We sell garden furniture to garden centres and by mail order, and our customers ask for a freestanding swing seat with a sunshade.
We make tube and wire furniture: we cut, bend, press, weld and coat metal and sew outdoor textiles, and we have regular suppliers of mouldings, castings, timber, rope, foam, springs and hardware.

1. It seats three adults side by side, 225 kg together. Allow at least 1,150 mm between the armrests and 380 mm of seat depth, with the front of the seat 400 to 520 mm above the ground.
2. It takes one and a half times that load, spread over the seat, without permanent bending.
3. It swings at least 15 degrees each way at full load with its feet staying on the ground. It can't be anchored, because many customers have paving.
4. Seat, armrests and hangers stay at least 25 mm clear of the legs, so that no finger is trapped.
5. The seat gives softly as people sit down, by 10 mm or more at full load.
6. The sunshade tilts at least 25 degrees each way from level, in steps of 15 degrees or less. It is set by hand without tools, and holds against a 60 N push on its edge.
7. At rest it fits a space 2.1 m wide and 1.25 m deep, and stays under 2.0 m high at any tilt.
8. It weighs no more than 40 kg, so that two people can move it.
9. It is sold flat-packed, with no piece over 2.0 m long. Two people put it together at home with hex keys and spanners.
10. It stays outdoors from spring to autumn, in rain and sun. The cushion comes off for the winter.
11. We plan for 20,000 a year.

---

**What three people do to a swing**

225 kg is 2,207 N. I size the swing for 2,230 N in use, or 1,115 N a side, and for a proof load of 1.5 × 2,230 = 3,345 N.

Swinging adds a fore-and-aft pull. At 20 degrees it is 2,230 × sin 20 × cos 20 / 2 = 358 N a side, and it reverses with every swing. It also sets the stance. The pull runs along the hangers from an axis 1,461 mm up, and meets the ground 1,461 × tan 15 = 391 mm from the middle. The feet stand 520 mm out.

**Layout: one beam, two hanging points**

| Choice | Taken | Alternative, and why it loses |
|---|---|---|
| Hanging the bench | Two rods a side, joined at one spring hook | Chains: when sitters perch so far forward that the load lies over 12° ahead of the hook, the rear chain goes slack and the bench tips |
| Side of the stand | S-shaped front leg, bolted to the rear leg at 847 mm | Straight legs are 389 mm apart at that height, and can be joined there only through a second spreader |
| Leg to beam | Legs nested 15.5 mm deep in the beam's pressed ends | Round tubes side by side: 1 mm of hole play over bolts 215 mm apart lets a foot wander about 5 mm sideways |
| Seat | Mesh on cross tubes | Cloth slung between the rails: with 40 mm of sag it pulls them together with 2,230 × 378 / (8 × 40) = 2,630 N, or about 360 MPa in the rails |
| Canopy lock | Toothed faces | Friction discs: about 6 N·m on each knob, too much for a hand |

**The beam's thin place**

The beam is one 40 × 2 tube, bent down at both ends. The hollows leave it only 9 mm deep between the legs, with about 770 of the round tube's 2,160 mm³ of fore-and-aft section modulus. If the legs ended at 1,190 mm, the beam just above them would see 358 N × 265 mm = 95 N·m, or 123 MPa, at each end of a swing. The pressed creases would raise this to an estimated 180 MPa, near the fatigue limit. So legs, upper bolts and hollows reach 100 mm higher, for 0.6 kg more: 358 N × 165 mm = 59 N·m gives 77 MPa, or about 112 at the creases. The thin place is also why the beam's wall is 2 mm and the legs' 1.5.

**Legs that can't spread**

The legs are 40 × 1.5. At 20 degrees one foot may carry a whole side, 1,048 N. Its line passes 315 mm from the front leg's waist bend: 330 N·m / 1,683 mm³ = 196 MPa, before the rear leg and brace help. A 16 mm brace ties each pair of legs. A rear bar joins the sides 197 mm above the ground, below the bench's path.

**Springs, hooks and rods**

The upper hooks rock in steel loops welded under the beam, so there is no separate bearing. The spring is 8 mm wire, 40 mm across. Our wire stock steps from 6 to 8 mm. With 6 mm, the hooks would see 1,115 × 14.4 / 21.2 = 757 MPa before curvature is counted, against 320 with 8 mm. I choose 8 mm for the hooks' strength. Four working coils would then give only 1,115 × 8 × 32³ × 4 / (79,000 × 8⁴) = 3.6 mm. The springs have thirteen, which give 11.7 mm, so that 10 mm is left even if they come out a little stiff. The coils are wound 0.3 mm apart, so no pretension has to be overcome first. The nine extra coils add 75 mm to each spring, and the rods measure 742 mm from hook to bolt to match.

The rods lean 12 degrees forward and 16.5 back. With the load straight below the hook, the front one carries 1,115 × sin 16.5 / sin 28.5 = 664 N. When sitters lean so far forward that the load lies in line with it, it carries the whole 1,115 N. Rods and armrest form a stiff triangle, so the bench swings as one body with them.

**A bench that bolts together**

Two 28 × 2.5 rails span 1,280 mm between L-shaped side frames. If sitters move forward until two thirds of the proof load is on the front rail, it sees 2,230 × 1,280 / 8 / 1,174 = 304 MPa, and about 320 at the cross-tube holes. S355 allows 355. Seven cross tubes carry the mesh. The back is a cloth sling on two 28 × 1 rails, 101 degrees from the seat.

**A canopy that locks by hand**

Each knob clamps two rings of 36 teeth, so the steps are 10 degrees. A 60 N push on a long bar, 530 mm from the pivot, makes 31.8 N·m. If one side takes it all, the teeth push apart with 31,800 / 21 × tan 40 = 1,270 N. A hand torque of 2.5 N·m clamps with about 2,500 / (0.2 × 8) = 1,560 N. Two and a half turns free the teeth, and lugs stop the tilt at 30 degrees each way.

The long bars slide 200 mm into the end frames without screws. They stop 5 mm short of the frames' bends, which keep them in.

**Materials and processes at 20,000 a year**

| Pieces | Material | Process | What it asks of the shape |
|---|---|---|---|
| Beam, legs, armrests, side frames, canopy end frames | S355 tube | CNC bending, drilling in jigs, powder coat; beam ends pressed in a die | One radius a piece, holes clear of bends |
| Side braces; hanger rods | S355; S235 tube | Ends pressed flat and pierced; braces bent | Flats two walls thick |
| Rails, cross tubes, long bars; rear bar | S355; S235 tube | Sawn, drilled where needed, coated | Square ends |
| Hanger loops | S355 rod | Wire bending, welding | Open radii |
| End plates; canopy pivot stubs | S355; S235 sheet | Press dies | Even thickness |
| Springs | Spring steel | Wire forming, stress relief, zinc, baking | Hooks and coils in one run |
| Feet, knobs | PP | Injection moulding | Thin walls, draft |
| Toothed rosettes and connectors | PA6-GF30 | Injection moulding | Teeth facing the mould's opening |
| Covers, skirt, sling, canopy | Fabric | Table cutting, sewing | Flat panels, 12 mm seams |
| Cushion pads | Foam | Contour sawing | One section throughout |

**Bought parts**

We buy bolts, screws, nuts, washers, tube inserts, weld nuts, plugs, mesh, binding, tape and printed labels. The customer fits 28 button-head bolts, M8 or M6, with locking patches.

**Order of assembly**

1. The factory welds loops and stubs to the beam, plates to the rear bar, and the seat grid, then coats them. It fits the toothed parts and sews the textiles.
2. The customer pushes on the feet, bolts the legs to the beam and to each other, and adds the braces and rear bar.
3. The back rails go through the sling. Rails, side frames and armrests are bolted up.
4. Springs and rods are hooked on, and the bench is lifted and bolted to the rods.
5. The bars go through the cover's sleeves, the end frames slide on, and the knobs go in.
6. The cushion is tied on.

**Check against the brief**

| Need | Verdict |
|---|---|
| 1. Seating | Met: 1,330 mm between armrests, 425 deep, 455 high |
| 2. Proof load | To be tested; the front rail is calculated at about 320 MPa with sitters forward |
| 3. Swing, feet down | Met: to about 22°, counting the stand's weight and the feet's width |
| 4. Clearance | Met in a straight swing: about 110 mm to legs and their nuts; sideways sway to be tested |
| 5. Soft seat | Met by calculation: the springs stretch 11.7 mm at full load |
| 6. Canopy | Tilt met: 30° each way in 10° steps; 60 N push to be tested |
| 7. Space | Met: 1,820 × 1,103 mm over knobs and feet, about 1,770 high at full tilt |
| 8. Mass | Met by estimate: 31 kg with light foam, 36 kg with dense foam; to be weighed |
| 9. Flat pack | Met: the beam is the longest rigid piece, at 1,730 mm; hex keys and spanners only |
| 10. Weather | Cushion unties; corrosion and fading to be tested |
| 11. Volume | Not shown yet: 13 bent tubes a swing make 260,000 a year, and the machine hours for them have to be worked out |

These weak spots remain:
- The stress at the beam's creases is only estimated, so they need a cycling test.
- If all the proof load sits right over the front rail, the rail yields: 3,345 × 1,280 / 8 / 1,174 = 456 MPa. The brief spreads this load, so I have yet to ask the buyer whether the front edge must take it all. If so, the rail needs a larger tube, with over 3,345 × 1,280 / 8 / 355 = 1,508 mm³ before the holes are counted.
- The hooks rub steel on steel, so wear needs testing. A wire-rope sling past each spring, from beam to rods, must catch the full bench if a hook gives way; a drop test has to prove it.
- Nothing stops the swing, and a wild one at full load can lift the feet. A label on the front of the skirt warns against wild swinging, but can't prevent it. Whether that is enough, or the hangers need a stop, must be settled with the buyer before release.
- The canopy is a sunshade and must come off in strong wind.

**If a hook breaks**

The model that follows still lacks the slings, so one need is missed: a broken hook must not drop the people on the bench. That holds up its release. Three things have to be worked out:
- Only the hook joins the two rods of a side, so the sling has to grip both.
- It needs more than 1.5 × 11.7 = 17.6 mm of slack, or it would stop the springs under the proof load.
- After a fall through that slack, it is jerked far harder than by the 1,115 N at rest.

design.py (build123d, millimetres) builds the pieces and their assembly, and ends with product, the parts list, where each made piece names the folder of its shop programs. Its other words: bodies: what moves as one, the first standing still; joins: how the copies of a body hold; joints: a tree, each at 0 in the pose drawn; after: joints that move first; holds_by: the pair that keeps a setting, or hand, or load; lifts_off: kept on by its weight, or free to be pulled out; stops: copies that meet at the end of a range; order: each copy with the way it comes from, and how far; show: about six seconds of the product at work; comes_out: pulls right out; slack: loose by nature, but captive; bends: pressed aside as the other moves; in_place: wound, tied or threaded where it sits; carries: the load of its use; yearly: how many are made in a year; spec: the ratings, loads, sizes and flows of such a product. Part 1 of 2:

FILE: design.py
"""Three-seat garden swing: a tube stand, a bench on two springs and four rods, and a tilting canopy."""
from math import acos, atan2, cos, degrees, pi, radians, sin, sqrt, tan

from build123d import *


X, Y, Z = Vector(1, 0, 0), Vector(0, 1, 0), Vector(0, 0, 1)
SIDES = (-1, 1)
STANDING, HANGING = (Align.CENTER, Align.CENTER, Align.MIN), (Align.CENTER, Align.CENTER, Align.MAX)


def way(angle):
    """A direction in the side view: 0 is to the rear, 90 is up."""
    return Y.rotate(Axis.X, angle)


def at_height(start, direction, z):
    return start + direction * ((z - start.Z) / direction.Z)


def beyond(point, seen_from, distance):
    return point + (point - seen_from).normalized() * distance


# Fasteners: ISO 273 clearance holes, ISO 7089 and DIN 137 washers, ISO 4017 hexagon, DIN 929 weld nut, ST4.2 tapping screws
M4_HOLE, M6_HOLE, M8_HOLE, TAPPING_HOLE, TAPPING_PILOT = 4.5, 6.6, 9, 4.5, 3.2
M8_FLATS, M8_HEAD, M8_PITCH, WELD_NUT_FLATS, WELD_NUT_H, WELD_NUT_HOLE = 13, 5.3, 1.25, 14, 6.5, 10.5
WASHERS = {"Large washer": (8.4, 16, 1.6), "Small washer": (6.4, 12, 1.6), "Spring washer": (6.4, 12, 0.5)}
LONG_BOLTS = {"Beam bolt": (8, 100), "Waist bolt": (6, 90)}  # lengths
SHORT_BOLTS = {"Armrest bolt": (8, 60), "Rear rod bolt": (8, 65), "Short bolt": (8, 35), "Leg bolt": (6, 50), "Rosette screw": (4, 8)}  # lengths
BOLTS = LONG_BOLTS | SHORT_BOLTS
GRIP, DRAFT = 0.09, 0.6  # interference and draft of the mouldings

# Tubes (diameter, wall)
BEAM_TUBE, LEG_TUBE, BRACE_TUBE, ROD_TUBE = (40, 2), (40, 1.5), (16, 0.8), (16, 0.8)
BENCH_TUBE, END_TUBE, LONG_TUBE = (25, 1.2), (16, 0.8), (13.5, 0.8)  # the long bars, of EN 10220 tube, slide in the end frames; both are coated
REAR_TUBE, SEAT_TUBE, BACK_TUBE, CROSS_TUBE = (18, 1), (28, 2.5), (28, 1), (16, 1)
EYE = 14  # from a flattened end to its hole

# Stand
LEG_X, LEG_R, LEG_TOP, LEG_BEND, SPLAY, STANCE = 845, LEG_TUBE[0] / 2, 1290, 180, 28, 520
BEAM_R, BEAM_Z, BEAM_END, BEAM_BEND, BEAM_BOLTS = BEAM_TUBE[0] / 2, 1508, 1030, 130, (1270, 1055)
BEAM_PATH = [Vector(-LEG_X, 0, BEAM_END), Vector(-LEG_X, 0, BEAM_Z), Vector(LEG_X, 0, BEAM_Z), Vector(LEG_X, 0, BEAM_END)]
BEAM_POINTS = [Vector(s * LEG_X, 0, z) for s in SIDES for z in BEAM_BOLTS]
HOLLOW, RUN_OUT = 15.5, 19  # the legs nest so deep in the beam's pressed ends; above them the hollows run out at this angle
LEG_Y = BEAM_R + LEG_R - HOLLOW
REARWARD, FORWARD, ACROSS = way(SPLAY - 90), way(-SPLAY - 90), way(SPLAY)
FRONT_SOLE, REAR_SOLE, REAR_KNEE = Y * -STANCE, Y * STANCE, Vector(0, LEG_Y, (STANCE - LEG_Y) / tan(radians(SPLAY)))
# Below the knees the front leg lies against the rear one, and is bolted to it
WAIST_BOLT = at_height(REAR_KNEE - ACROSS * LEG_R, REARWARD, 847)
WAIST, SHIN = at_height(WAIST_BOLT - ACROSS * LEG_R, REARWARD, 670), at_height(FRONT_SOLE, FORWARD, 375)
FRONT_KNEE = WAIST - REARWARD * ((WAIST.Y + LEG_Y) / REARWARD.Y)
FOOT_D, FOOT_RIM, FOOT_HIGH, SOLE = 63, 3.5, 44, Plane.XY.rotated((SPLAY, 0, 0))
FOOT_WALL, FOOT_FLOOR, FOOT_SEAT, FOOT_BAND, VENT = 2.5, 2, 16, 3, 6
BARB, BARB_W, BARB_HOLE = 0.7, 4.4, 34  # a foot's barb finds the hole in one wall of its leg only when the sole lies flat
BARB_Z = BARB_HOLE - M6_HOLE / 2 + 0.8
FRONT_LEG_PATH = [Vector(0, -LEG_Y, LEG_TOP), FRONT_KNEE, WAIST, SHIN, FRONT_SOLE - FORWARD * FOOT_SEAT]
REAR_LEG_PATH = [Vector(0, LEG_Y, LEG_TOP), REAR_KNEE, REAR_SOLE - REARWARD * FOOT_SEAT]
BRACE_BOLTS = at_height(SHIN, FORWARD, 326), at_height(REAR_KNEE, REARWARD, 360)
BRACE_SAG, BRACE_BEND, BRACE_FLAT = 35, 200, 40
BRACE_APEX = (BRACE_BOLTS[0] + BRACE_BOLTS[1]) / 2 - Z * BRACE_SAG
BRACE_PATH = [beyond(BRACE_BOLTS[0], BRACE_APEX, EYE), BRACE_APEX, beyond(BRACE_BOLTS[1], BRACE_APEX, EYE)]
REAR_BAR = at_height(REAR_KNEE, REARWARD, 197)
PLATE_T, PLATE_W, PLATE_CORNER, PLATE_HOLES = 3, 36, 12, (22, 74)
PLATE_BOLTS, REAR_BAR_X = [REAR_BAR + REARWARD * down for down in PLATE_HOLES], LEG_X - LEG_R - PLATE_T

# Suspension
ARM_X, BENCH_R = 677.5, BENCH_TUBE[0] / 2
ROD_T, ROD_FLAT = 2 * ROD_TUBE[1], 75
SPRING_X, SWING_Z = ARM_X + BENCH_R + ROD_T, 1461  # the bench rocks on the upper hooks' wire
WIRE, COIL_R, COIL_PITCH, ROOT_R, TUCK, NECK, HOOK_CURL = 8, 16, 8.3, 12, 90, 5.5, 200
HOOK_ROOT = X * (COIL_R - ROOT_R) + Vector(ROOT_R, ROOT_R).rotate(Axis.Z, TUCK)  # each end of the coil tucks in, then turns up
HOOK_R, HOOK_TURN = HOOK_ROOT.length, HOOK_ROOT.get_angle(X)
COILS = 13.5 - HOOK_TURN / 180  # brings both hooks into one plane
HOOK_CENTRE = (COILS / 2 + TUCK / 360) * COIL_PITCH + ROOT_R + NECK  # from the middle of the spring
SPRING_Z = SWING_Z - HOOK_R - HOOK_CENTRE
LOOP_WIRE, LOOP_R = 8, 12  # above its eye the loop spreads into a cradle, which is welded along the beam's underside
CRADLE_R, LOOP_Z = BEAM_R + LOOP_WIRE / 2, SWING_Z - (WIRE + LOOP_WIRE) / 2 + LOOP_R
CRADLE_ANGLE = degrees(acos(2 * LOOP_R / (CRADLE_R + LOOP_R)))
LOOP_LEG = BEAM_Z - LOOP_Z - (CRADLE_R + LOOP_R) * sin(radians(CRADLE_ANGLE))
HANG = Z * (SPRING_Z - HOOK_CENTRE - HOOK_R)
ROD_SPAN, ROD_ANGLES = 742, (-12, 16.5)  # hook to bolt; front and rear rod, off the plumb line
ROD_PATH = [Z * -EYE, Z * (ROD_SPAN - (M8_HOLE - WIRE) / 2 + 0.1 + EYE)]
FRONT_BOLT, REAR_BOLT = (HANG + way(angle - 90) * ROD_SPAN for angle in ROD_ANGLES)

# Bench
SLOPE, RECLINE, BENCH_BEND, BENCH_END = 9, 20, 50, 18
SEAT_WAY, SEAT_UP, BACK_WAY, BACK_UP = way(180 - SLOPE), way(90 - SLOPE), way(90 - RECLINE), way(180 - RECLINE)
FRAME_X, CORNER = ARM_X - 2 * BENCH_R, at_height(REAR_BOLT, BACK_WAY, 333)  # side frames
RAIL_X, RAIL_R = FRAME_X - BENCH_R, SEAT_TUBE[0] / 2
SEAT_RAILS, BACK_RAILS = [CORNER + SEAT_WAY * s for s in (62, 440)], [CORNER + BACK_WAY * s for s in (90, 428)]
FRAME_PATH = [SEAT_RAILS[1] + SEAT_WAY * BENCH_END, CORNER, BACK_RAILS[1] + BACK_WAY * BENCH_END]
LOW_BOLT = CORNER + SEAT_WAY * 350
ARM_RISE = (FRONT_BOLT - LOW_BOLT).normalized()
ELBOW = at_height(FRONT_BOLT, ARM_RISE, 628)
ARM_PATH = [beyond(LOW_BOLT, ELBOW, BENCH_END), ELBOW, beyond(REAR_BOLT, ELBOW, BENCH_END)]
# Cross tubes pass through holes of the seat rails, stop on their far walls, and carry a welded mesh
SEAT_SPAN, BACK_SPAN = ((high - low).length for low, high in (SEAT_RAILS, BACK_RAILS))
CROSS_TUBES, CROSS_PITCH, CROSS_HOLE = 7, 190, 16.25
CROSS_X = [(k - (CROSS_TUBES - 1) / 2) * CROSS_PITCH for k in range(CROSS_TUBES)]
CROSS_END = SEAT_SPAN / 2 + sqrt((RAIL_R - SEAT_TUBE[1]) ** 2 - (CROSS_TUBE[0] / 2) ** 2)
MESH_WIRE, MESH_PITCH, MESH_WIRES, MESH_SIZE = 4, (200, 50), (6, 6), (1160, 270)

# Cushion and back sling
CLOTH, SEAM, FOLD_R, CREASE, HEM_ANGLE, TAPE = 0.3, 12, 2, 0.5, 35, 0.5
SEAM_TURN = CREASE + CLOTH  # a seam allowance turns over so far beyond its panel's outline
SLING_W, SLING_R = 2 * RAIL_X, RAIL_R + CLOTH
BINDING, TIE_W, TIE_TAIL, TIE_T = 7.5, 7, 95, SLING_R - BENCH_R
PAD_W, PAD_L, PAD_T, PAD_EDGE = 2 * (ARM_X - SLING_R), 425, 38, 18
PAD_HEM, PAD_WALL = Vector(0, SEAM + SEAM_TURN - PAD_L / 2, 1.5 * CLOTH), PAD_T - PAD_EDGE - CLOTH - SEAM_TURN
PAD_SIDE = [SEAM, (CREASE, -90), PAD_WALL, (PAD_EDGE - CLOTH, -90)]
PAD_MOVES = [*PAD_SIDE, PAD_L - 2 * PAD_EDGE, *PAD_SIDE[::-1]]
FOAM_W, FOAM_L, FOAM_T, FOAM_EDGE = PAD_W - 2 * SEAM_TURN, PAD_L - 4 * CLOTH, PAD_T - 4 * CLOTH, PAD_EDGE - 2 * CLOTH
# Sewn panels: corners (x, y, radius), anticlockwise, and the edges that have a seam allowance, with how far it is clipped at the corners
PAD_END = ([(x * (PAD_L / 2 - CLOTH - SEAM_TURN), y * (PAD_T / 2 - CLOTH - SEAM_TURN), (y > 0) * (PAD_EDGE - CLOTH - SEAM_TURN))
            for x, y in ((1, -1), (1, 1), (-1, 1), (-1, -1))], {0: 1, 1: 1, 2: 1, 3: SEAM + 1})
SEAT_FRONT = SEAT_RAILS[1] + SEAT_WAY * 28 + SEAT_UP * RAIL_R
# The back pad stands on the seat pad's rounded rear edge, where the two are sewn together
PAD_HINGE = SEAT_FRONT - SEAT_WAY * (PAD_L - PAD_EDGE) + (SEAT_UP - BACK_UP) * (PAD_T - PAD_EDGE) - BACK_UP * SLING_R - CORNER
BACK_FOOT = PAD_HINGE.dot(BACK_WAY) + sqrt(4 * PAD_EDGE**2 - PAD_HINGE.dot(BACK_UP) ** 2) - PAD_EDGE
SKIRT_TOP = SEAT_FRONT - (SEAT_WAY + SEAT_UP) * (FOLD_R + CLOTH) - Y * (FOLD_R + CLOTH / 2)
SKIRT_MOVES = [(FOLD_R, -90 - SLOPE), SEAM]
# Scalloped flaps: width, depth, scallops, lean of the ends, corner radius; the notches' depth, half angle and radius
SKIRT = (1290, 143, 3, 18, 65, 55, 30, 25)
LABEL, LABEL_DROP = (120, CLOTH, 50), 65  # warns against wild swinging; its middle lies so far below the skirt's top
LONG_FLAP = (1782, 152, 3, 22, 70, 85, 22, 16)
SIDE_FLAP = (1056, 152, 2, 22, 70, 178, 8, 23)  # its notch clears the knob

# Canopy, about its pivot
PIVOT_Z, TILT = 1495, 10
END_X, END_R, END_BEND, BAR_Y, JOINT_X = 885, END_TUBE[0] / 2, 40, 530, 640
RIDGE_Y, RIDGE_Z, PITCH = 60, 30, 4
BAR_X = END_X - END_BEND - 5  # the long bars end short of the frames' bends, which shut them in
BAR_Z = RIDGE_Z - (BAR_Y - RIDGE_Y) * tan(radians(PITCH))
END_PATH = [Vector(JOINT_X, -BAR_Y, BAR_Z), Vector(END_X, -BAR_Y, BAR_Z), Vector(END_X, -RIDGE_Y, RIDGE_Z),
            Vector(END_X, RIDGE_Y, RIDGE_Z), Vector(END_X, BAR_Y, BAR_Z), Vector(JOINT_X, BAR_Y, BAR_Z)]
COVER_X, SLEEVE_W, POCKET, POCKET_CUT = END_X + END_R, 1010, 110, 18
POCKET_PANEL = [(-POCKET_CUT, 0, 0), (-POCKET, 0, 0), (0, -POCKET, 0), (0, -POCKET_CUT, 0)], {0: 3, 2: 3}
# The roof laps over the side valances' allowances, which lie on the end frames. Between these it rests on the beam; it is drawn taut
ROOF_R = END_R + CLOTH
RIDGE_FOLD, RIDGE_SETBACK = (END_BEND + ROOF_R, -PITCH), END_BEND * tan(radians(PITCH / 2))
ROOF_SLOPE = (BAR_Y - RIDGE_Y) / cos(radians(PITCH)) - RIDGE_SETBACK
ROOF_MOVES = [(ROOF_R, PITCH - TILT - 90), ROOF_SLOPE, RIDGE_FOLD, 2 * (RIDGE_Y - RIDGE_SETBACK), RIDGE_FOLD, ROOF_SLOPE, (ROOF_R, PITCH + TILT - 90)]
GABLE_TOP, GABLE_Y = END_R - CREASE + RIDGE_Z - BAR_Z, RIDGE_Y + (END_R - CREASE) * tan(radians(PITCH / 2))
EAVE = GABLE_TOP - (SIDE_FLAP[0] / 2 - GABLE_Y) * tan(radians(PITCH))
GABLE = [(SIDE_FLAP[0] / 2, EAVE, 0), (GABLE_Y, GABLE_TOP, 0), (-GABLE_Y, GABLE_TOP, 0), (-SIDE_FLAP[0] / 2, EAVE, 0)]
# The front and rear valances hang plumb at this tilt, and keep their angle to the roof at any other
VALANCES = [Plane(Vector(0, s * BAR_Y, BAR_Z) + way(TILT) * s * (ROOF_R + CLOTH / 2), x_dir=X, z_dir=way(180 + TILT)) for s in SIDES]

# Tilt lock: the knob clamps connector and rosette against the stub
TEETH, TOOTH_H, TOOTH_IN, TOOTH_OUT, DISC_R, DISC_T, DISC_BACK = 36, 2.6, 17, 25, 26, 3, 4.5
LOCK_X, RELEASE, SADDLE_SCREW, HUB, RIB, STUD_HOLE = 862, 3, 30, 12, 2.4, 8.6
CUP_DEEP, ROSETTE_SCREWS = 8, [(0, s * 12) for s in SIDES]
STUB_END, STUB_LONG, STUB_W, STUB_H, STUB_T = LOCK_X - DISC_BACK, 70, 30, 36, 2.5
COPE_CENTRE = Vector(LEG_X - BEAM_BEND - STUB_END, 0, BEAM_Z - BEAM_BEND - PIVOT_Z)
COPE_R = BEAM_BEND + sqrt(BEAM_R**2 - (STUB_W / 2 - STUB_T) ** 2)
TILT_STOP, STOP_IN, STOP_OUT, LUG, EAR = 30, 28, 33, 32, 44  # a lug between two ears, so many degrees wide, ends the tilt
KNOB_D, KNOB_H, KNOB_NECK, KNOB_WALL, KNOB_FLOOR, STUD = 40, 36, 20, 2.3, 4, 35  # the grip stands outside the end frame


def through(points, direction, diameter, size):
    """Cross holes (mouth, direction, diameter, depth) through both walls of a tube."""
    return [(point - direction * (size[0] / 2), direction, diameter, size[0]) for point in points]


BEAM_HOLES = through(BEAM_POINTS, Y, M8_HOLE, BEAM_TUBE)
FRONT_LEG_HOLES, REAR_LEG_HOLES = (
    through([Vector(0, s * LEG_Y, z) for z in BEAM_BOLTS], Y, M8_HOLE, LEG_TUBE) + through([WAIST_BOLT + ACROSS * s * LEG_R], ACROSS, M6_HOLE, LEG_TUBE)
    + through(low, X, M6_HOLE, LEG_TUBE) + [(barb - X * s * LEG_R, X * s, M6_HOLE, LEG_R / 2)] for s, low, barb in (
        (-1, [BRACE_BOLTS[0]], FRONT_SOLE - FORWARD * BARB_HOLE), (1, [BRACE_BOLTS[1], *PLATE_BOLTS], REAR_SOLE - REARWARD * BARB_HOLE)))
ARM_HOLES = through([LOW_BOLT, FRONT_BOLT, REAR_BOLT], X, M8_HOLE, BENCH_TUBE)
FRAME_HOLES = through([LOW_BOLT, REAR_BOLT, *SEAT_RAILS, *BACK_RAILS], X, M8_HOLE, BENCH_TUBE)
RAIL_HOLES = [(Vector(x, RAIL_R), -Y, CROSS_HOLE, RAIL_R / 2) for x in CROSS_X]
END_HOLES = [(Vector(END_X - END_R, s * SADDLE_SCREW, RIDGE_Z), X, TAPPING_PILOT, END_R) for s in SIDES]


# Tube and wire
def swept(path, diameter, wall=None):
    with BuildPart() as stock:
        with BuildSketch(Plane(path @ 0, z_dir=path % 0)):
            Circle(diameter / 2)
            if wall:
                Circle(diameter / 2 - wall, mode=Mode.SUBTRACT)
        sweep(path=path)
    return stock.part


def tube(corners, size, bend=None, holes=()):
    """Tube (diameter, wall) or wire (diameter) through corner points, bent at one radius and drilled."""
    with BuildLine() as path:
        FilletPolyline(*corners, radius=bend) if bend else Line(*corners)
    with BuildPart() as piece:
        add(swept(path.wire(), *size))
        for mouth, direction, diameter, depth in holes:
            with Locations(Plane(mouth - direction, z_dir=direction)):
                Cylinder(diameter / 2, depth + 1, align=STANDING, mode=Mode.SUBTRACT)
    return piece.part


def flat_ended(corners, size, flat, eye, bend=None):
    """Tube with both ends pressed shut, thin along x, and pierced."""
    d, wall = size
    wide, taper = pi * (d - wall) / 2 + wall, 1.2 * d
    ends = [Plane(end, z_dir=inner - end, x_dir=X.cross(inner - end)) for end, inner in (corners[:2], corners[:-3:-1])]
    first, last = (end.offset(flat + taper).origin for end in ends)
    with BuildPart() as piece:
        add(tube([first, *corners[1:-1], last], size, bend))
        for end in ends:
            with BuildSketch(end):
                SlotOverall(wide, 2 * wall)
            extrude(amount=flat)
            for start, inset, mode in ((flat, 0, Mode.ADD), (flat + 0.1, wall, Mode.SUBTRACT)):
                with BuildSketch(end.offset(start)):
                    SlotOverall(wide - 2 * inset, max(2 * (wall - inset), 0.1))
                with BuildSketch(end.offset(flat + taper)):
                    Circle(d / 2 - inset)
                loft(mode=mode)
            with Locations(Plane(end.offset(EYE).origin, z_dir=X)):
                Cylinder(eye / 2, d, mode=Mode.SUBTRACT)
    return piece.part


def hollows(radius):
    """Rods that lie where the legs will, and lean away from the beam above them."""
    knee = Vector(0, LEG_Y, LEG_TOP + 6)
    rod = tube([Vector(0, LEG_Y, BEAM_END - 1), knee, knee + way(90 - RUN_OUT) * 70], [2 * radius], 30)
    return copies(rod, both_sides(LEG_X, *halves(Pos())))


def make_top_beam():
    """Its ends are pressed hollow from both sides, so that the bolts wedge each leg into a cradle."""
    d, wall = BEAM_TUBE
    with BuildPart() as bore:
        add(tube(BEAM_PATH, [d - 2 * wall], BEAM_BEND))
        add(hollows(LEG_R + wall), mode=Mode.SUBTRACT)
    with BuildPart() as beam:
        add(tube(BEAM_PATH, [d], BEAM_BEND, BEAM_HOLES))
        add([*hollows(LEG_R), bore.part], mode=Mode.SUBTRACT)
    return beam.part


def make_pivot_stub():
    """A channel whose cheeks are cut to the beam's corner; its web, at the origin, takes the rosette and the knob's nut."""
    with BuildPart() as stub:
        with BuildSketch():
            for inset, mode in ((0, Mode.ADD), (STUB_T, Mode.SUBTRACT)):
                with Locations(X * -inset):
                    RectangleRounded(2 * STUB_LONG, STUB_W - 2 * inset, 2 * STUB_T - inset, align=(Align.MAX, Align.CENTER), mode=mode)
            split(bisect_by=Plane.YZ.offset(-STUB_LONG))
        extrude(amount=STUB_H / 2, both=True)
        with Locations(Plane(COPE_CENTRE, z_dir=Y)):
            Cylinder(COPE_R, STUB_W, mode=Mode.SUBTRACT)
        with BuildSketch(Plane.YZ):
            Circle(WELD_NUT_HOLE / 2)
            with Locations(*ROSETTE_SCREWS):
                Circle(BOLTS["Rosette screw"][0] / 2)
        extrude(amount=-STUB_T, mode=Mode.SUBTRACT)
    return stub.part


def make_hanger_loop():
    """A U of rod whose ends cradle the beam."""
    with BuildLine() as path:
        eye = JernArc((0, -LOOP_R), X, LOOP_R, 90)
        leg = Line(eye @ 1, eye @ 1 + Y * LOOP_LEG)
        shoulder = JernArc(leg @ 1, Y, LOOP_R, -CRADLE_ANGLE)
        JernArc(shoulder @ 1, shoulder % 1, CRADLE_R, CRADLE_ANGLE)
        mirror(about=Plane.YZ)
    return swept(Plane.YZ * path.wire(), LOOP_WIRE)


def make_front_leg():
    return tube(FRONT_LEG_PATH, LEG_TUBE, LEG_BEND, FRONT_LEG_HOLES)


def make_rear_leg():
    return tube(REAR_LEG_PATH, LEG_TUBE, LEG_BEND, REAR_LEG_HOLES)


def make_side_brace():
    return flat_ended(BRACE_PATH, BRACE_TUBE, BRACE_FLAT, M6_HOLE, BRACE_BEND)


def make_rear_bar():
    return tube([X * -REAR_BAR_X, X * REAR_BAR_X], REAR_TUBE)


def make_end_plate():
    with BuildPart() as plate:
        with BuildSketch():
            with Locations((0, PLATE_HOLES[-1] / 2)):
                RectangleRounded(PLATE_W, PLATE_HOLES[-1] + PLATE_W, PLATE_CORNER)
            Circle(VENT / 2, mode=Mode.SUBTRACT)
            with Locations(*[(0, y) for y in PLATE_HOLES]):
                Circle(M6_HOLE / 2, mode=Mode.SUBTRACT)
        extrude(amount=PLATE_T)
    return plate.part

def winding(radius, turns):
    with BuildLine() as path:
        Helix(COIL_PITCH, turns * COIL_PITCH, radius)
    with BuildPart() as wire:
        with BuildSketch(Plane(X * radius, z_dir=Y)):
            Circle(WIRE / 2)
        sweep(path=path.wire(), is_frenet=True)
    return wire.part


def make_spring():
    """Extension spring of 95 N/mm; with curvature, the rated load puts 265 MPa of shear in its coils and 450 of bending in its hooks."""
    top, heading = COILS * COIL_PITCH / 2, Y.rotate(Axis.Z, TUCK - HOOK_TURN)
    neck = Vector(HOOK_R, 0, HOOK_CENTRE - NECK)
    with BuildLine() as hook:
        TangentArc(neck - (heading + Z) * ROOT_R, neck, tangent=heading)
        Line(neck, neck + Z * NECK)
        ThreePointArc(*[Z * HOOK_CENTRE + X.rotate(Axis.Y, -angle) * HOOK_R for angle in (0, 90, HOOK_CURL)])
    with BuildPart() as spring:
        add(Pos(Z=-top) * Rot(Z=180 + HOOK_TURN) * winding(COIL_R, COILS))
        with Locations(Rot(), Rot(Y=180)):
            add(Rot(Z=-HOOK_TURN) * Pos(COIL_R - ROOT_R, 0, top) * winding(ROOT_R, TUCK / 360))
            add(swept(hook.wire(), WIRE))
    return spring.part

def make_hanger_rod():
    return flat_ended(ROD_PATH, ROD_TUBE, ROD_FLAT, M8_HOLE)


def make_armrest():
    return tube(ARM_PATH, BENCH_TUBE, BENCH_BEND, ARM_HOLES)


def make_side_frame():
    return tube(FRAME_PATH, BENCH_TUBE, BENCH_BEND, FRAME_HOLES)


def make_seat_rail():
    return tube([X * -RAIL_X, X * RAIL_X], SEAT_TUBE, holes=RAIL_HOLES)


def make_back_rail():
    return tube([X * -RAIL_X, X * RAIL_X], BACK_TUBE)


def make_seat_cross_tube():
    return tube([X * -CROSS_END, X * CROSS_END], CROSS_TUBE)


def make_end_frame():
    return tube(END_PATH, END_TUBE, END_BEND, END_HOLES)


def make_long_bar():
    return tube([X * -BAR_X, X * BAR_X], LONG_TUBE)


# Cloth and foam
def folded(start, heading, moves, width):
    """Cloth, `width` along x, whose middle runs in the side view by moves: a length, or a fold (inside radius, angle)."""
    with BuildLine() as section:
        point, tangent = Vector(start.Y, start.Z), X.rotate(Axis.Z, heading)
        for move in moves:
            run = JernArc(point, tangent, move[0] + CLOTH / 2, move[1]) if isinstance(move, tuple) else Line(point, point + tangent * move)
            point, tangent = run @ 1, run % 1
    with BuildPart() as cloth:
        with BuildSketch(Plane(start, x_dir=X, z_dir=way(heading))):
            Rectangle(width, CLOTH)
        sweep(path=Plane.YZ * section.wire())
    return cloth.part


def sleeve(radius, gap=0):
    """Start and moves of cloth that runs from a hem, under a bar at the origin and round to its top; the hem lies `gap` below that top."""
    a, mid, fold = radians(HEM_ANGLE), radius + CLOTH / 2, FOLD_R + CLOTH / 2
    slant = (mid * (1 + cos(a)) - fold * (1 - cos(a)) - gap) / sin(a)
    reach = SEAM + (fold + mid) * sin(a) + slant * cos(a)
    return Vector(0, -reach, mid - gap), [SEAM, (FOLD_R, -HEM_ANGLE), slant, (radius, 180 + HEM_ANGLE)]


def sleeve_section():
    """A sleeve whose two edges are sewn under the roof on one side of a long bar."""
    start, moves = sleeve(ROOF_R - CLOTH)
    return start, 0, [*moves, SEAM]


def sling_section():
    """A cloth with a sleeve at each edge, sewn back onto itself."""
    start, moves = sleeve(RAIL_R, CLOTH + 0.1)
    return start + Y * (BACK_SPAN / 2), 0, [*moves, BACK_SPAN, *moves[::-1]]


def scallops(width, depth, count, lean, corner, notch, angle, radius):
    """Corners (x, y, radius) of a flap's free edge, from the top left round to the top right."""
    apex = notch + radius / sin(radians(angle)) - radius
    half = apex * tan(radians(angle))
    edge = [(-width / 2, 0, 0), (lean - width / 2, -depth, corner)]
    for x in (width * (k / count - 0.5) for k in range(1, count)):
        edge += [(x - half, -depth, corner), (x, apex - depth, radius), (x + half, -depth, corner)]
    return edge + [(width / 2 - lean, -depth, corner), (width / 2, 0, 0)]


def outlined(corners):
    """The face inside corners (x, y, radius), the first and last of which are sharp."""
    with BuildSketch() as outline:
        with BuildLine():
            FilletPolyline(*[c[:2] for c in corners], radius=[c[2] for c in corners[1:-1]])
            Line(corners[-1][:2], corners[0][:2])
        make_face()
    return outline.sketch


def seam_lines(corners, seams):
    """For each edge with a seam: where its allowance starts and ends, and the way out of the panel."""
    for k, clip in seams.items():
        a, b = corners[k], corners[(k + 1) % len(corners)]
        run = (Vector(b[:2]) - Vector(a[:2])).normalized()
        yield k, Vector(a[:2]) + run * (a[2] + clip), Vector(b[:2]) - run * (b[2] + clip), run.cross(Z)


def panel(corners, seams):
    """A flat cloth whose seam allowances are turned down, to lie on the cloth that they are sewn to."""
    with BuildPart() as cloth:
        extrude(outlined(corners), amount=CLOTH / 2, both=True)
        for _, start, end, out in seam_lines(corners, seams):
            add(Plane((start + end) / 2, x_dir=out.cross(Z), z_dir=Z) * folded(Vector(), 0, [(CREASE, -90), SEAM], (end - start).length))
    return cloth.part


def side_panel():
    edge = scallops(*SIDE_FLAP)
    return edge + GABLE, {len(edge) + k: 3 for k in range(len(GABLE) - 1)}


def make_foam_pad():
    with BuildPart() as foam:
        with BuildSketch(Plane.YZ):
            RectangleRounded(FOAM_L, FOAM_T, FOAM_EDGE)
        extrude(amount=FOAM_W / 2, both=True)
    return foam.part


def make_pad_cover():
    """Top, front and rear of a pad in one cloth; its allowances turn under, onto the lining."""
    return folded(PAD_HEM, 180, PAD_MOVES, PAD_W)


def make_pad_end():
    return panel(*PAD_END)


def make_pad_lining():
    with BuildPart() as lining:
        Box(PAD_W, PAD_L - 2 * SEAM_TURN, CLOTH, align=STANDING)
    return lining.part


def make_back_sling():
    return folded(*sling_section(), SLING_W)


def make_skirt():
    with BuildPart() as skirt:
        add(folded(Vector(), 90, SKIRT_MOVES, SKIRT[0]))
        extrude(Plane.XZ * outlined(scallops(*SKIRT)), amount=CLOTH / 2, both=True)
    return skirt.part


def make_canopy_cover():
    """Roof, front valance and rear valance in one length of cloth."""
    with BuildPart() as cover:
        add(folded(VALANCES[0].origin, 90 + TILT, ROOF_MOVES, 2 * COVER_X))
        for valance in VALANCES:
            extrude(valance * outlined(scallops(*LONG_FLAP)), amount=CLOTH / 2, both=True)
    return cover.part


def make_side_valance():
    return panel(*side_panel())


def make_bar_sleeve():
    return folded(*sleeve_section(), SLEEVE_W)


def make_corner_pocket():
    # Its allowances are drawn square to it; limp, they lie flat on the valances at any tilt
    return panel(*POCKET_PANEL)


# Mouldings
def opening(depth):
    """How far a drafted wall leans over that depth."""
    return depth * tan(radians(DRAFT))


def barb_window():
    """Room for the mould's blade that reaches through a foot's floor to the underside of its barb."""
    with BuildPart() as window:
        with BuildSketch(Plane.XZ):
            Polygon((LEG_R - 4.5, -FOOT_SEAT), (LEG_R + 0.7, -FOOT_SEAT), (LEG_R + 0.2, BARB_Z), (LEG_R - 4, BARB_Z), align=None)
        extrude(amount=BARB_W / 2, both=True)
    return window.part


def make_foot():
    """A socket along z on a slanted flange, whose floor carries the leg and drains. The barb's sides are ramps, so the foot twists off."""
    bore, outside, below, under = LEG_R - GRIP / 2, LEG_R + FOOT_WALL, -FOOT_SEAT, FOOT_SEAT - FOOT_FLOOR
    with BuildPart() as foot:
        for z, d in ((0, FOOT_D), (FOOT_RIM, FOOT_D - 0.2)):
            with BuildSketch(Plane(Z * z, x_dir=X, z_dir=SOLE.z_dir)):
                Circle(d / 2)
        loft()
        fillet(foot.edges().sort_by(Axis.Z)[-1], 1.2)
        with Locations(Z * below):
            Cone(outside + 0.9, outside - 0.2, FOOT_HIGH - below, align=STANDING)
        split(bisect_by=SOLE)
        with BuildSketch(Plane.XZ) as room:
            Polygon((0, below), (LEG_R + 0.6, below), (LEG_R, under), (VENT / 2, under), (VENT / 2, FOOT_SEAT), (bore, FOOT_SEAT),
                    (bore, FOOT_SEAT + FOOT_BAND), (bore + opening(FOOT_HIGH - FOOT_SEAT - FOOT_BAND), FOOT_HIGH), (0, FOOT_HIGH), align=None)
            fillet(room.vertices().sort_by_distance((LEG_R, under))[0], 1)
        revolve(axis=Axis.Z, mode=Mode.SUBTRACT)
        for x, wide, high in ((LEG_R + 0.4, BARB_W, 5), (LEG_R - BARB, BARB_W / 2, 1)):
            with BuildSketch(Plane.YZ.offset(x)), Locations((0, BARB_Z)):
                Rectangle(wide, high, align=STANDING[1:])
        loft()
        add(barb_window(), mode=Mode.SUBTRACT)
    return foot.part


def sector(start, span, inner=STOP_IN):
    """Corners of a stop with radial flanks."""
    a, b = (X.rotate(Axis.Z, angle) for angle in (start, start + span))
    return [a * inner, a * STOP_OUT, b * STOP_OUT, b * inner]


def face_teeth():
    """A ring of V teeth about z = 0 that point up. Their sharp crests find the gaps, and their 40 degree flanks ride apart once the knob is loose."""
    with BuildPart() as tooth:
        for r in (TOOTH_IN, TOOTH_OUT):
            half, high = r * tan(pi / TEETH), TOOTH_H / 2 * r / TOOTH_OUT
            flank = [(0.85 * half, -TOOTH_H), (0.85 * half, -0.7 * high)]
            with BuildSketch(Plane.YZ.offset(r)):
                Polygon(*flank, (0, high), *[(-y, z) for y, z in flank[::-1]], align=None)
        loft(ruled=True)
    return [place * tooth.part for place in PolarLocations(0, TEETH).local_locations]


def make_rosette():
    """The fixed toothed face. Two screws draw its tapered, four-sided cup tight onto the stub."""
    back = Plane.XY.offset(-DISC_BACK)
    with BuildPart() as rosette:
        with BuildSketch(back) as disc:
            Circle(DISC_R)
            for start in (90 + TILT_STOP + LUG / 2, 90 - TILT_STOP - LUG / 2 - EAR):
                Polygon(*sector(start, EAR, TOOTH_IN), align=None)
            fillet(disc.vertices(), 1.5)
        extrude(amount=DISC_T, taper=DRAFT)
        with BuildSketch(back):
            RectangleRounded(STUB_W + 2 * DISC_T, STUB_H + 2 * DISC_T, 5)
        extrude(amount=-CUP_DEEP, taper=DRAFT)
        with BuildSketch(back.offset(-CUP_DEEP)):
            Rectangle(STUB_W + 2 * opening(CUP_DEEP), STUB_H - GRIP + 2 * opening(CUP_DEEP))
        extrude(amount=CUP_DEEP, taper=DRAFT, mode=Mode.SUBTRACT)
        Hole(STUD_HOLE / 2)
        with Locations(*ROSETTE_SCREWS):
            Hole(M4_HOLE / 2)
        add(face_teeth())
    return rosette.part


def make_connector():
    """The moving toothed face, at z = 0, ribbed behind, with two saddles for the end frame above it."""
    back, bar, screws = Plane.XY.offset(DISC_BACK), END_X - LOCK_X, [(s * SADDLE_SCREW, RIDGE_Z) for s in SIDES]
    hub, boss, rib_high = 7.5, 5.5, HUB - DISC_BACK - 0.5
    with BuildSketch() as outline:
        Circle(DISC_R)
        Polygon((2 - DISC_R, 0), (DISC_R - 2, 0), (SADDLE_SCREW + 9, RIDGE_Z + 6), (-SADDLE_SCREW - 9, RIDGE_Z + 6), align=None)
        fillet(outline.vertices(), boss)
    with BuildSketch() as pockets:
        offset(outline.sketch, -DISC_T)
        Circle(hub, mode=Mode.SUBTRACT)
        with PolarLocations(0, 8):
            Rectangle(2 * DISC_R, RIB, align=(Align.MIN, Align.CENTER), mode=Mode.SUBTRACT)
        with Locations(*screws):
            Circle(boss + 1, mode=Mode.SUBTRACT)
    with BuildPart() as connector:
        for amount in (-DISC_T, rib_high):
            extrude(back * outline.sketch, amount=amount, taper=DRAFT)
        extrude(back.offset(rib_high) * pockets.sketch, amount=-rib_high, taper=DRAFT, mode=Mode.SUBTRACT)
        with Locations(Z * HUB):
            Cylinder(hub - 0.2, 1, align=HANGING)
        with BuildSketch(back.offset(rib_high)):
            with Locations(*screws):
                Circle(boss)
        extrude(amount=bar - DISC_BACK - rib_high - 3, taper=DRAFT)
        with BuildSketch(back.offset(-DISC_T)):
            Polygon(*sector(90 - LUG / 2, LUG), align=None)
        extrude(amount=DISC_T - 2 * DISC_BACK - RELEASE, taper=DRAFT)
        with Locations(Plane((0, RIDGE_Z, bar), z_dir=X)):
            Cylinder(END_R, 4 * SADDLE_SCREW, mode=Mode.SUBTRACT)
        Hole(STUD_HOLE / 2)
        with Locations(*screws):
            Cone(TAPPING_HOLE / 2, TAPPING_HOLE / 2 + opening(bar), bar, align=STANDING, mode=Mode.SUBTRACT)
        add([Rot(0, 180, 180 / TEETH) * tooth for tooth in face_teeth()])
    return connector.part


def fluted(inset, z):
    """The knob's outline at height z, less `inset`; it narrows upward for draft."""
    inset += (z - KNOB_NECK) * tan(radians(1))
    with BuildSketch(Plane.XY.offset(z)) as grip:
        Circle(KNOB_D / 2 - inset)
        with PolarLocations(KNOB_D / 2 + 4, 6):
            Circle(7 + inset, mode=Mode.SUBTRACT)
        fillet(grip.vertices(), 4 - inset)
    return grip.sketch


def make_knob():
    """A fluted grip, hollow from below, on a hollow neck that is moulded over the head of its stud."""
    dish = KNOB_FLOOR + M8_HEAD + 3
    with BuildPart() as knob:
        loft([fluted(0, KNOB_NECK), fluted(0, KNOB_H)])
        fillet(knob.edges().group_by(Axis.Z)[-1], 1.5)
        loft([fluted(KNOB_WALL, KNOB_NECK), fluted(KNOB_WALL, KNOB_H - KNOB_WALL)], mode=Mode.SUBTRACT)
        Cone(9.6, 10.2, KNOB_H - 1, align=STANDING)
        with Locations(Z * dish):
            Cone(7.3, 7.8, KNOB_H - dish, align=STANDING, mode=Mode.SUBTRACT)
        fillet(knob.edges().filter_by_position(Axis.Z, dish - 0.1, dish + 0.1), 1.2)
        with Locations(Z * KNOB_FLOOR):
            add(hex_bolt(STUD), mode=Mode.SUBTRACT)
    return knob.part


# Bought parts
def turned(*profile):
    with BuildPart() as piece:
        with BuildSketch(Plane.XZ):
            Polygon(*profile, align=None)
        revolve(axis=Axis.Z)
    return piece.part


def hexagon(flats, high):
    with BuildPart() as prism:
        with BuildSketch():
            RegularPolygon(flats / 2, 6, major_radius=False, rotation=30)
        extrude(amount=high)
    return prism.part


def socket_screw(d, length):
    """ISO 7380 button head."""
    head, high, key, crown = {4: (7.6, 2.2, 2.5, 1.9), 6: (10.5, 3.3, 4, 2.8), 8: (14, 4.4, 5, 3.7)}[d]
    with BuildPart() as screw:
        Cylinder(head / 2, high, align=STANDING)
        fillet(screw.edges().sort_by(Axis.Z)[-1], crown)
        Cylinder(d / 2, length, align=HANGING)
        with Locations(Z * 0.45 * high):
            add(hexagon(key, high), mode=Mode.SUBTRACT)
    return screw.part


def hex_bolt(length):
    with BuildPart() as bolt:
        add(hexagon(M8_FLATS, M8_HEAD))
        Cylinder(4, length, align=HANGING)
    return bolt.part


def dome_nut(d, flats):
    with BuildPart() as nut:
        Cylinder(flats / 2 - 0.3, 2 * d, align=STANDING)
        fillet(nut.edges().sort_by(Axis.Z)[-1], flats / 2 - 0.5)
        add(hexagon(flats, 0.8 * d))
        Cylinder(d / 2, 1.2 * d, align=STANDING, mode=Mode.SUBTRACT)
    return nut.part


def weld_nut():
    with BuildPart() as nut:
        add(hexagon(WELD_NUT_FLATS, WELD_NUT_H))
        Cylinder(WELD_NUT_HOLE / 2, 0.9, align=HANGING)
        Hole(4)
    return nut.part


def washer(bore, outside, high):
    return turned((bore / 2, 0), (outside / 2, 0), (outside / 2, high), (bore / 2, high))


def tapping_screw(length):
    return turned((0, -length), (0.4, -length), (2.1, 3.4 - length), (2.1, 0), (4, 0), (4, 2), (2.6, 3.5), (0, 3.5))


def tube_insert(d, wall):
    return turned((4, 0), (d / 2 - wall, 0), (d / 2 - wall, 2 * wall), (6.5, 2 * wall), (6.5, 10), (4, 10))


def tube_plug(d, wall):
    # Three barbed ribs, drawn as the tube squeezes them; free, they are 1 larger across
    r = d / 2 - wall + GRIP / 2
    ribs = [point for z in (-9, -6, -3) for point in ((r - 1, z), (r, z + 1), (r, z + 2), (r - 1, z + 2))]
    return turned((0, 0), (r - 2.5, 0), (r - 2.5, -9), *ribs, (r - 1, 0), (d / 2, 0), (d / 2, 1.3), (d / 2 - 0.7, 2), (0, 2))


def weld_mesh():
    """Long wires on top of short ones, sunk into them at the welds."""
    with BuildPart() as mesh:
        with BuildSketch(Plane.YZ), GridLocations(MESH_PITCH[1], 0, MESH_WIRES[1], 1):
            Circle(MESH_WIRE / 2)
        extrude(amount=MESH_SIZE[0] / 2, both=True)
        with Locations(Z * (0.6 - MESH_WIRE)), GridLocations(MESH_PITCH[0], 0, MESH_WIRES[0], 1):
            Cylinder(MESH_WIRE / 2, MESH_SIZE[1], rotation=(90, 0, 0))
    return mesh.part


def binding(sizes):
    """Bias tape folded over a flap's edge."""
    half, depth = sizes[0] / 2, sizes[1]
    cloth = outlined([*scallops(*sizes), (half, depth, 0), (-half, depth, 0)])
    with BuildPart() as tape:
        with BuildSketch():
            offset(cloth, TAPE)
            offset(cloth, -BINDING, mode=Mode.SUBTRACT)
            Polygon((half + 1, -BINDING), (0, depth / 2), (-half - 1, -BINDING), (-half - 1, -2 * depth), (half + 1, -2 * depth), align=None, mode=Mode.INTERSECT)
        extrude(amount=CLOTH / 2 + TAPE, both=True)
        extrude(cloth, amount=CLOTH / 2, both=True, mode=Mode.SUBTRACT)
    return tape.part


def tie(tail):
    # Tape round a bench tube, with two tails; its turns and its knot are one solid
    with BuildPart() as tape:
        Cylinder(BENCH_R + TIE_T, TIE_W)
        with Locations(X * (BENCH_R + 3.5)):
            Sphere(5)
            for splay in (-24, 24):
                Box(TIE_T, TIE_W, tail, rotation=(splay, 0, 0), align=HANGING)
        Cylinder(BENCH_R, 2 * TIE_W, mode=Mode.SUBTRACT)
    return tape.part


def sewn_label():
    with BuildPart() as cloth:
        Box(*LABEL)
    return cloth.part


# Places
def facing(point, direction, x_dir=None):
    return Plane(point, x_dir=x_dir, z_dir=direction).location


def outward(points, x, s=1):
    """Places on both sides at |x|, whose z points out (s = -1: in)."""
    return [facing(point + X * side * x, X * side * s) for side in SIDES for point in points]


def along(direction):
    """Places at a distance that way from each point, whose z points that way too (s = -1: back)."""
    return lambda points, distance, s=1: [facing(point + direction * distance, direction * s) for point in points]


def both_sides(x, *places):
    return [Pos(X=s * x) * place for s in SIDES for place in places or [Pos()]]


def tube_ends(path):
    return [facing(end, end - inner) for end, inner in (path[:2], path[:-3:-1])]


def halves(centre, place=Pos()):
    """A place on the right, and before it the same turned half round."""
    return [centre * Rot(Z=turn) * place for turn in (180, 0)]


PIVOT, CANOPY, LOCK = Pos(Z=PIVOT_Z), Pos(Z=PIVOT_Z) * Rot(X=-TILT), facing(X * LOCK_X, X, Y)
PADS = [facing(SEAT_FRONT - SEAT_WAY * (PAD_L / 2), SEAT_UP, X), facing(CORNER + BACK_UP * SLING_R + BACK_WAY * (BACK_FOOT + PAD_L / 2), BACK_UP, X)]
SEAT, BACK = (facing((low + high) / 2, up, (low - high).cross(up)) for (low, high), up in ((SEAT_RAILS, SEAT_UP), (BACK_RAILS, BACK_UP)))

SIDE_VALANCES = halves(CANOPY, facing((COVER_X + CLOTH / 2, 0, BAR_Z), X, Y))
TIES = [facing(point + X * s * x, along, X * s) for point, along, x in ((LOW_BOLT + ARM_RISE * 32, ARM_RISE, ARM_X), (CORNER + BACK_WAY * 62, BACK_WAY, FRAME_X)) for s in SIDES]
TOP_TIES = [facing(BACK_RAILS[1] - BACK_WAY * 45 + X * s * FRAME_X, BACK_WAY, -BACK_UP) for s in SIDES]
PAD_ENDS = [place for pad in PADS for place in halves(pad, facing(((PAD_W - CLOTH) / 2, 0, PAD_T / 2), X, Y))]


def pocket_place(side, end):
    """Under a corner of the end frame, its allowances against both valances."""
    drop, lean = END_R + CLOTH / 2, radians(TILT + end * PITCH)
    reach = min((ROOF_R + end * depth * sin(lean)) / cos(lean) for depth in (END_R + CREASE, END_R + SEAM_TURN + SEAM))
    corner = Pos(0, end * BAR_Y, BAR_Z) * Rot(X=-end * PITCH) * Pos(side * (COVER_X - SEAM_TURN), end * (reach - SEAM_TURN), -drop)
    return CANOPY * corner * Rot(Z=degrees(atan2(end, side)) - 45)


def n(name, *numbers):
    return [f"{name}-{k}" for k in numbers]


def put(names, direction=None, travel=100):
    return {"put": names, **({"from": direction, "travel": travel} if direction else {})}


FITTED = {}


def fit(name, places, travel=15, direction=None):
    """Notes where a small part sits, and gives the steps that put each copy on along its own z."""
    known = FITTED.setdefault(name, [])
    steps = [put(n(name, len(known) + k), direction or place.z_axis.direction, travel) for k, place in enumerate(places, 1)]
    known += places
    return steps

def bolting(bolt, points, head, nut=None, washers=("Large", "Large"), places=outward):
    """Bolts that enter the work at `head`, with dome nuts where they leave it; washers: under head and nut. A nylon patch locks the thread."""
    d, length = BOLTS[bolt]
    under_head, under_nut = (WASHERS[f"{kind} washer"][2] if kind else 0 for kind in washers)
    steps = fit(f"{washers[0]} washer", places(points, head)) if under_head else []
    steps += fit(bolt, places(points, head + under_head), length + 5)
    if nut:
        steps += fit(f"{washers[1]} washer", places(points, nut, -1)) if under_nut else []
        steps += fit("Large nut" if d == 8 else "Small nut", places(points, nut - under_nut, -1))
    return steps


STAND_FITTINGS = [*bolting("Beam bolt", BEAM_POINTS, LEG_Y + LEG_R, -LEG_Y - LEG_R, places=along(-Y)),
                  *bolting("Waist bolt", [WAIST_BOLT + X * s * LEG_X for s in SIDES], 2 * LEG_R, -2 * LEG_R, ("Small", "Small"), along(-ACROSS)),
                  *bolting("Leg bolt", BRACE_BOLTS, LEG_X + LEG_R + 2 * BRACE_TUBE[1], LEG_X - LEG_R, ("Spring", "Small")),
                  *bolting("Leg bolt", PLATE_BOLTS, LEG_X + LEG_R, REAR_BAR_X, ("Spring", None))]
RAIL_BOLTING = bolting("Short bolt", SEAT_RAILS + BACK_RAILS, FRAME_X + BENCH_R)
ARM_FITTINGS = [*bolting("Armrest bolt", [LOW_BOLT], ARM_X + BENCH_R, RAIL_X, (None, "Large")),
                *fit("Bench plug", both_sides(ARM_X, *tube_ends(ARM_PATH)) + both_sides(FRAME_X, *tube_ends(FRAME_PATH)))]
ROD_BOLTING = [*bolting("Short bolt", [FRONT_BOLT], SPRING_X, ARM_X - BENCH_R, ("Large", None)),
               *fit("Large washer", outward([REAR_BOLT], ARM_X + BENCH_R), 40, Y),
               *bolting("Rear rod bolt", [REAR_BOLT], SPRING_X + ROD_T, RAIL_X)]
ROSETTE_FITTINGS = fit("Rosette screw", [p for screw in ROSETTE_SCREWS for p in halves(PIVOT, LOCK * Pos(*screw, DISC_T - DISC_BACK))], 20)
SADDLE_SCREWS = fit("Connector screw", [p for s in SIDES for p in halves(CANOPY, facing((LOCK_X + DISC_BACK - DISC_T, s * SADDLE_SCREW, RIDGE_Z), -X))], 30)


def copies(piece, places):
    return [place * piece for place in places]


if __name__ == "__main__":
    assembly = Compound(children=[
        Pos() * make_top_beam(),  # Top beam-1
        *copies(make_pivot_stub(), halves(PIVOT, Pos(X=STUB_END))),  # Pivot stub
        *copies(weld_nut(), halves(PIVOT, facing(X * (STUB_END - STUB_T), -X, Y))),  # Stub nut
        *copies(make_hanger_loop(), both_sides(SPRING_X, Pos(Z=LOOP_Z))),  # Hanger loop
        *copies(make_front_leg(), both_sides(LEG_X)),  # Front leg
        *copies(make_rear_leg(), both_sides(LEG_X)),  # Rear leg
        *copies(make_foot(), both_sides(LEG_X, facing(FRONT_SOLE, -FORWARD, X), facing(REAR_SOLE, -REARWARD, -X))),  # Foot
        *copies(make_side_brace(), both_sides(LEG_X + LEG_R + BRACE_TUBE[1])),  # Side brace
        Pos(REAR_BAR) * make_rear_bar(),  # Rear bar-1
        *copies(make_end_plate(), [facing(REAR_BAR + X * s * REAR_BAR_X, X * s, REARWARD.cross(X * s)) for s in SIDES]),  # End plate
        *copies(make_spring(), halves(Pos(Z=SPRING_Z), Pos(X=SPRING_X) * Rot(Z=180))),  # Spring
        *copies(make_hanger_rod(), [facing(bolt + X * s * (SPRING_X + e * ROD_T / 2), HANG - bolt, X) for s in SIDES for e, bolt in zip(SIDES, (FRONT_BOLT, REAR_BOLT))]),  # Hanger rod
        *copies(make_armrest(), both_sides(ARM_X)),  # Armrest
        *copies(make_side_frame(), both_sides(FRAME_X)),  # Side frame
        *copies(make_seat_rail(), halves(SEAT, Pos(Y=-SEAT_SPAN / 2))),  # Seat rail
        *copies(make_back_rail(), halves(BACK, Pos(Y=-BACK_SPAN / 2))),  # Back rail
        *copies(make_seat_cross_tube(), [SEAT * Pos(X=x) * Rot(Z=90) for x in CROSS_X]),  # Seat cross tube
        *copies(tube_insert(*SEAT_TUBE), outward(SEAT_RAILS, RAIL_X, -1)),  # Seat insert
        *copies(tube_insert(*BACK_TUBE), outward(BACK_RAILS, RAIL_X, -1)),  # Back insert
        SEAT * Pos(Z=(CROSS_TUBE[0] + MESH_WIRE) / 2) * weld_mesh(),  # Seat mesh-1
        BACK * make_back_sling(),  # Back sling-1
        *copies(make_foam_pad(), [pad * Pos(Z=PAD_T / 2) for pad in PADS]),  # Foam pad
        *copies(make_pad_cover(), PADS),  # Pad cover
        *copies(make_pad_end(), PAD_ENDS),  # Pad end
        *copies(make_pad_lining(), PADS),  # Pad lining
        Pos(SKIRT_TOP) * make_skirt(),  # Skirt-1
        Pos(SKIRT_TOP) * Rot(X=90) * binding(SKIRT),  # Skirt binding-1
        Pos(SKIRT_TOP - Y * CLOTH - Z * LABEL_DROP) * sewn_label(),  # Warning label-1
        *copies(tie(TIE_TAIL), TIES),  # Tie
        *copies(tie(TIE_TAIL / 4), TOP_TIES),  # Top tie
        *copies(make_end_frame(), halves(CANOPY)),  # End frame
        *copies(make_long_bar(), halves(CANOPY, Pos(0, BAR_Y, BAR_Z))),  # Long bar
        CANOPY * make_canopy_cover(),  # Canopy cover-1
        *copies(make_side_valance(), SIDE_VALANCES),  # Side valance
        *copies(make_bar_sleeve(), halves(CANOPY, Pos(0, BAR_Y, BAR_Z) * Rot(X=-PITCH))),  # Bar sleeve
        *copies(make_corner_pocket(), [pocket_place(s, e) for s in SIDES for e in SIDES]),  # Corner pocket
        *copies(binding(LONG_FLAP), [CANOPY * valance.location for valance in VALANCES]),  # Long binding
        *copies(binding(SIDE_FLAP), SIDE_VALANCES),  # Side binding
        *copies(make_rosette(), halves(PIVOT, LOCK)),  # Rosette
        *copies(make_connector(), halves(CANOPY, LOCK)),  # Connector
        *copies(make_knob(), halves(PIVOT, LOCK * Pos(Z=HUB))),  # Knob
        *copies(hex_bolt(STUD), halves(PIVOT, LOCK * Pos(Z=HUB + KNOB_FLOOR))),  # Knob stud
        *copies(tube_plug(*LEG_TUBE), both_sides(LEG_X, *[Pos(0, s * LEG_Y, LEG_TOP) for s in SIDES])),  # Leg plug
        *copies(tube_plug(*BENCH_TUBE), FITTED["Bench plug"]),  # Bench plug
        *copies(socket_screw(*BOLTS["Rosette screw"]), FITTED["Rosette screw"]),  # Rosette screw
        *copies(tapping_screw(25), FITTED["Connector screw"]),  # Connector screw
        *copies(socket_screw(*BOLTS["Beam bolt"]), FITTED["Beam bolt"]),  # Beam bolt
        *copies(socket_screw(*BOLTS["Waist bolt"]), FITTED["Waist bolt"]),  # Waist bolt
        *copies(socket_screw(*BOLTS["Armrest bolt"]), FITTED["Armrest bolt"]),  # Armrest bolt
        *copies(socket_screw(*BOLTS["Short bolt"]), FITTED["Short bolt"]),  # Short bolt
        *copies(socket_screw(*BOLTS["Leg bolt"]), FITTED["Leg bolt"]),  # Leg bolt
        *copies(socket_screw(*BOLTS["Rear rod bolt"]), FITTED["Rear rod bolt"]),  # Rear rod bolt
        *copies(washer(*WASHERS["Large washer"]), FITTED["Large washer"]),  # Large washer
        *copies(washer(*WASHERS["Small washer"]), FITTED["Small washer"]),  # Small washer
        *copies(washer(*WASHERS["Spring washer"]), FITTED["Spring washer"]),  # Spring washer
        *copies(dome_nut(8, M8_FLATS), FITTED["Large nut"]),  # Large nut
        *copies(dome_nut(6, 10), FITTED["Small nut"]),  # Small nut
    ])


# Order of assembly
def group(name, steps, direction=None, travel=100):
    return [{"group": name, "steps": steps}, put(["@" + name], direction, travel)]


def sideways(name, travel=60):
    """The left copy comes from the left, and the right one from the right."""
    return [put(n(name, k), X * s, travel) for k, s, _ in HANDS]


def names_in(steps):
    return [name for step in steps for name in (names_in(step["steps"]) if "group" in step else step["put"]) if name[0] != "@"]


HANDS, CROSS_NAMES = [(1, -1, "left"), (2, 1, "right")], n("Seat cross tube", *range(1, CROSS_TUBES + 1))
LEGS = [f"{leg} leg-{k}" for k in (1, 2) for leg in ("Front", "Rear")]
STUB_STEPS = [step for k, s, hand in HANDS for step in group(f"{hand} stub", [put(n("Pivot stub", k)), put(n("Stub nut", k), X * -s)], X * s, 60)]
STAND_STEPS = [
    *group("beam", [put(n("Top beam", 1)), put(n("Hanger loop", 1, 2), -Z, 60), *STUB_STEPS]), *sideways("Rosette"), *ROSETTE_FITTINGS,
    *[step for k, leg in enumerate(LEGS, 1) for step in group(f"leg {k}", [
        put([leg]), put(n("Leg plug", k), Z, 15), put(n("Foot", k), FORWARD if k % 2 else REARWARD, 40)], Y * (-1) ** k, 200)],
    *sideways("Side brace"), *group("rear bar", [put(n("Rear bar", 1)), *sideways("End plate")], Y), *STAND_FITTINGS]
HANGING_STEPS = [step for k, s, _ in HANDS for step in (
    {"put": n("Spring", k), "path": [Z * (HOOK_R + 3.5), X * s * -50]},
    *({**put(n("Hanger rod", rod), X * -s + Z * 0.6, 30), "turn": {"at": HANG + (s * SPRING_X, 0, HOOK_R), "axis": Y * s, "angle": HOOK_CURL - 80}} for rod in (2 * k, 2 * k - 1)))]
BENCH_STEPS = [
    *group("seat", [put(n("Seat rail", 1)), put(CROSS_NAMES, SEAT_WAY, 30), put(n("Seat rail", 2), SEAT_WAY, 30),
                    put(n("Seat insert", 1, 2), -X, 20), put(n("Seat insert", 3, 4), X, 20), put(n("Seat mesh", 1), SEAT_UP, 20)]),
    put(n("Back sling", 1), BACK_WAY),
    *[step for k in (1, 2) for step in group(f"back rail {k}", [put(n("Back rail", k)), put(n("Back insert", k), -X, 20), put(n("Back insert", k + 2), X, 20)], X, 2 * RAIL_X)],
    *sideways("Side frame"), *RAIL_BOLTING, *sideways("Armrest"), *ARM_FITTINGS]
COVER_STEPS = [put(n("Canopy cover", 1)), put(n("Bar sleeve", 1, 2), -Z, 200), put(n("Long binding", 1, 2), -Z, 160),
               *[{"put": n("Long bar", k), "along": f"Bar sleeve-{k}"} for k in (1, 2)]]
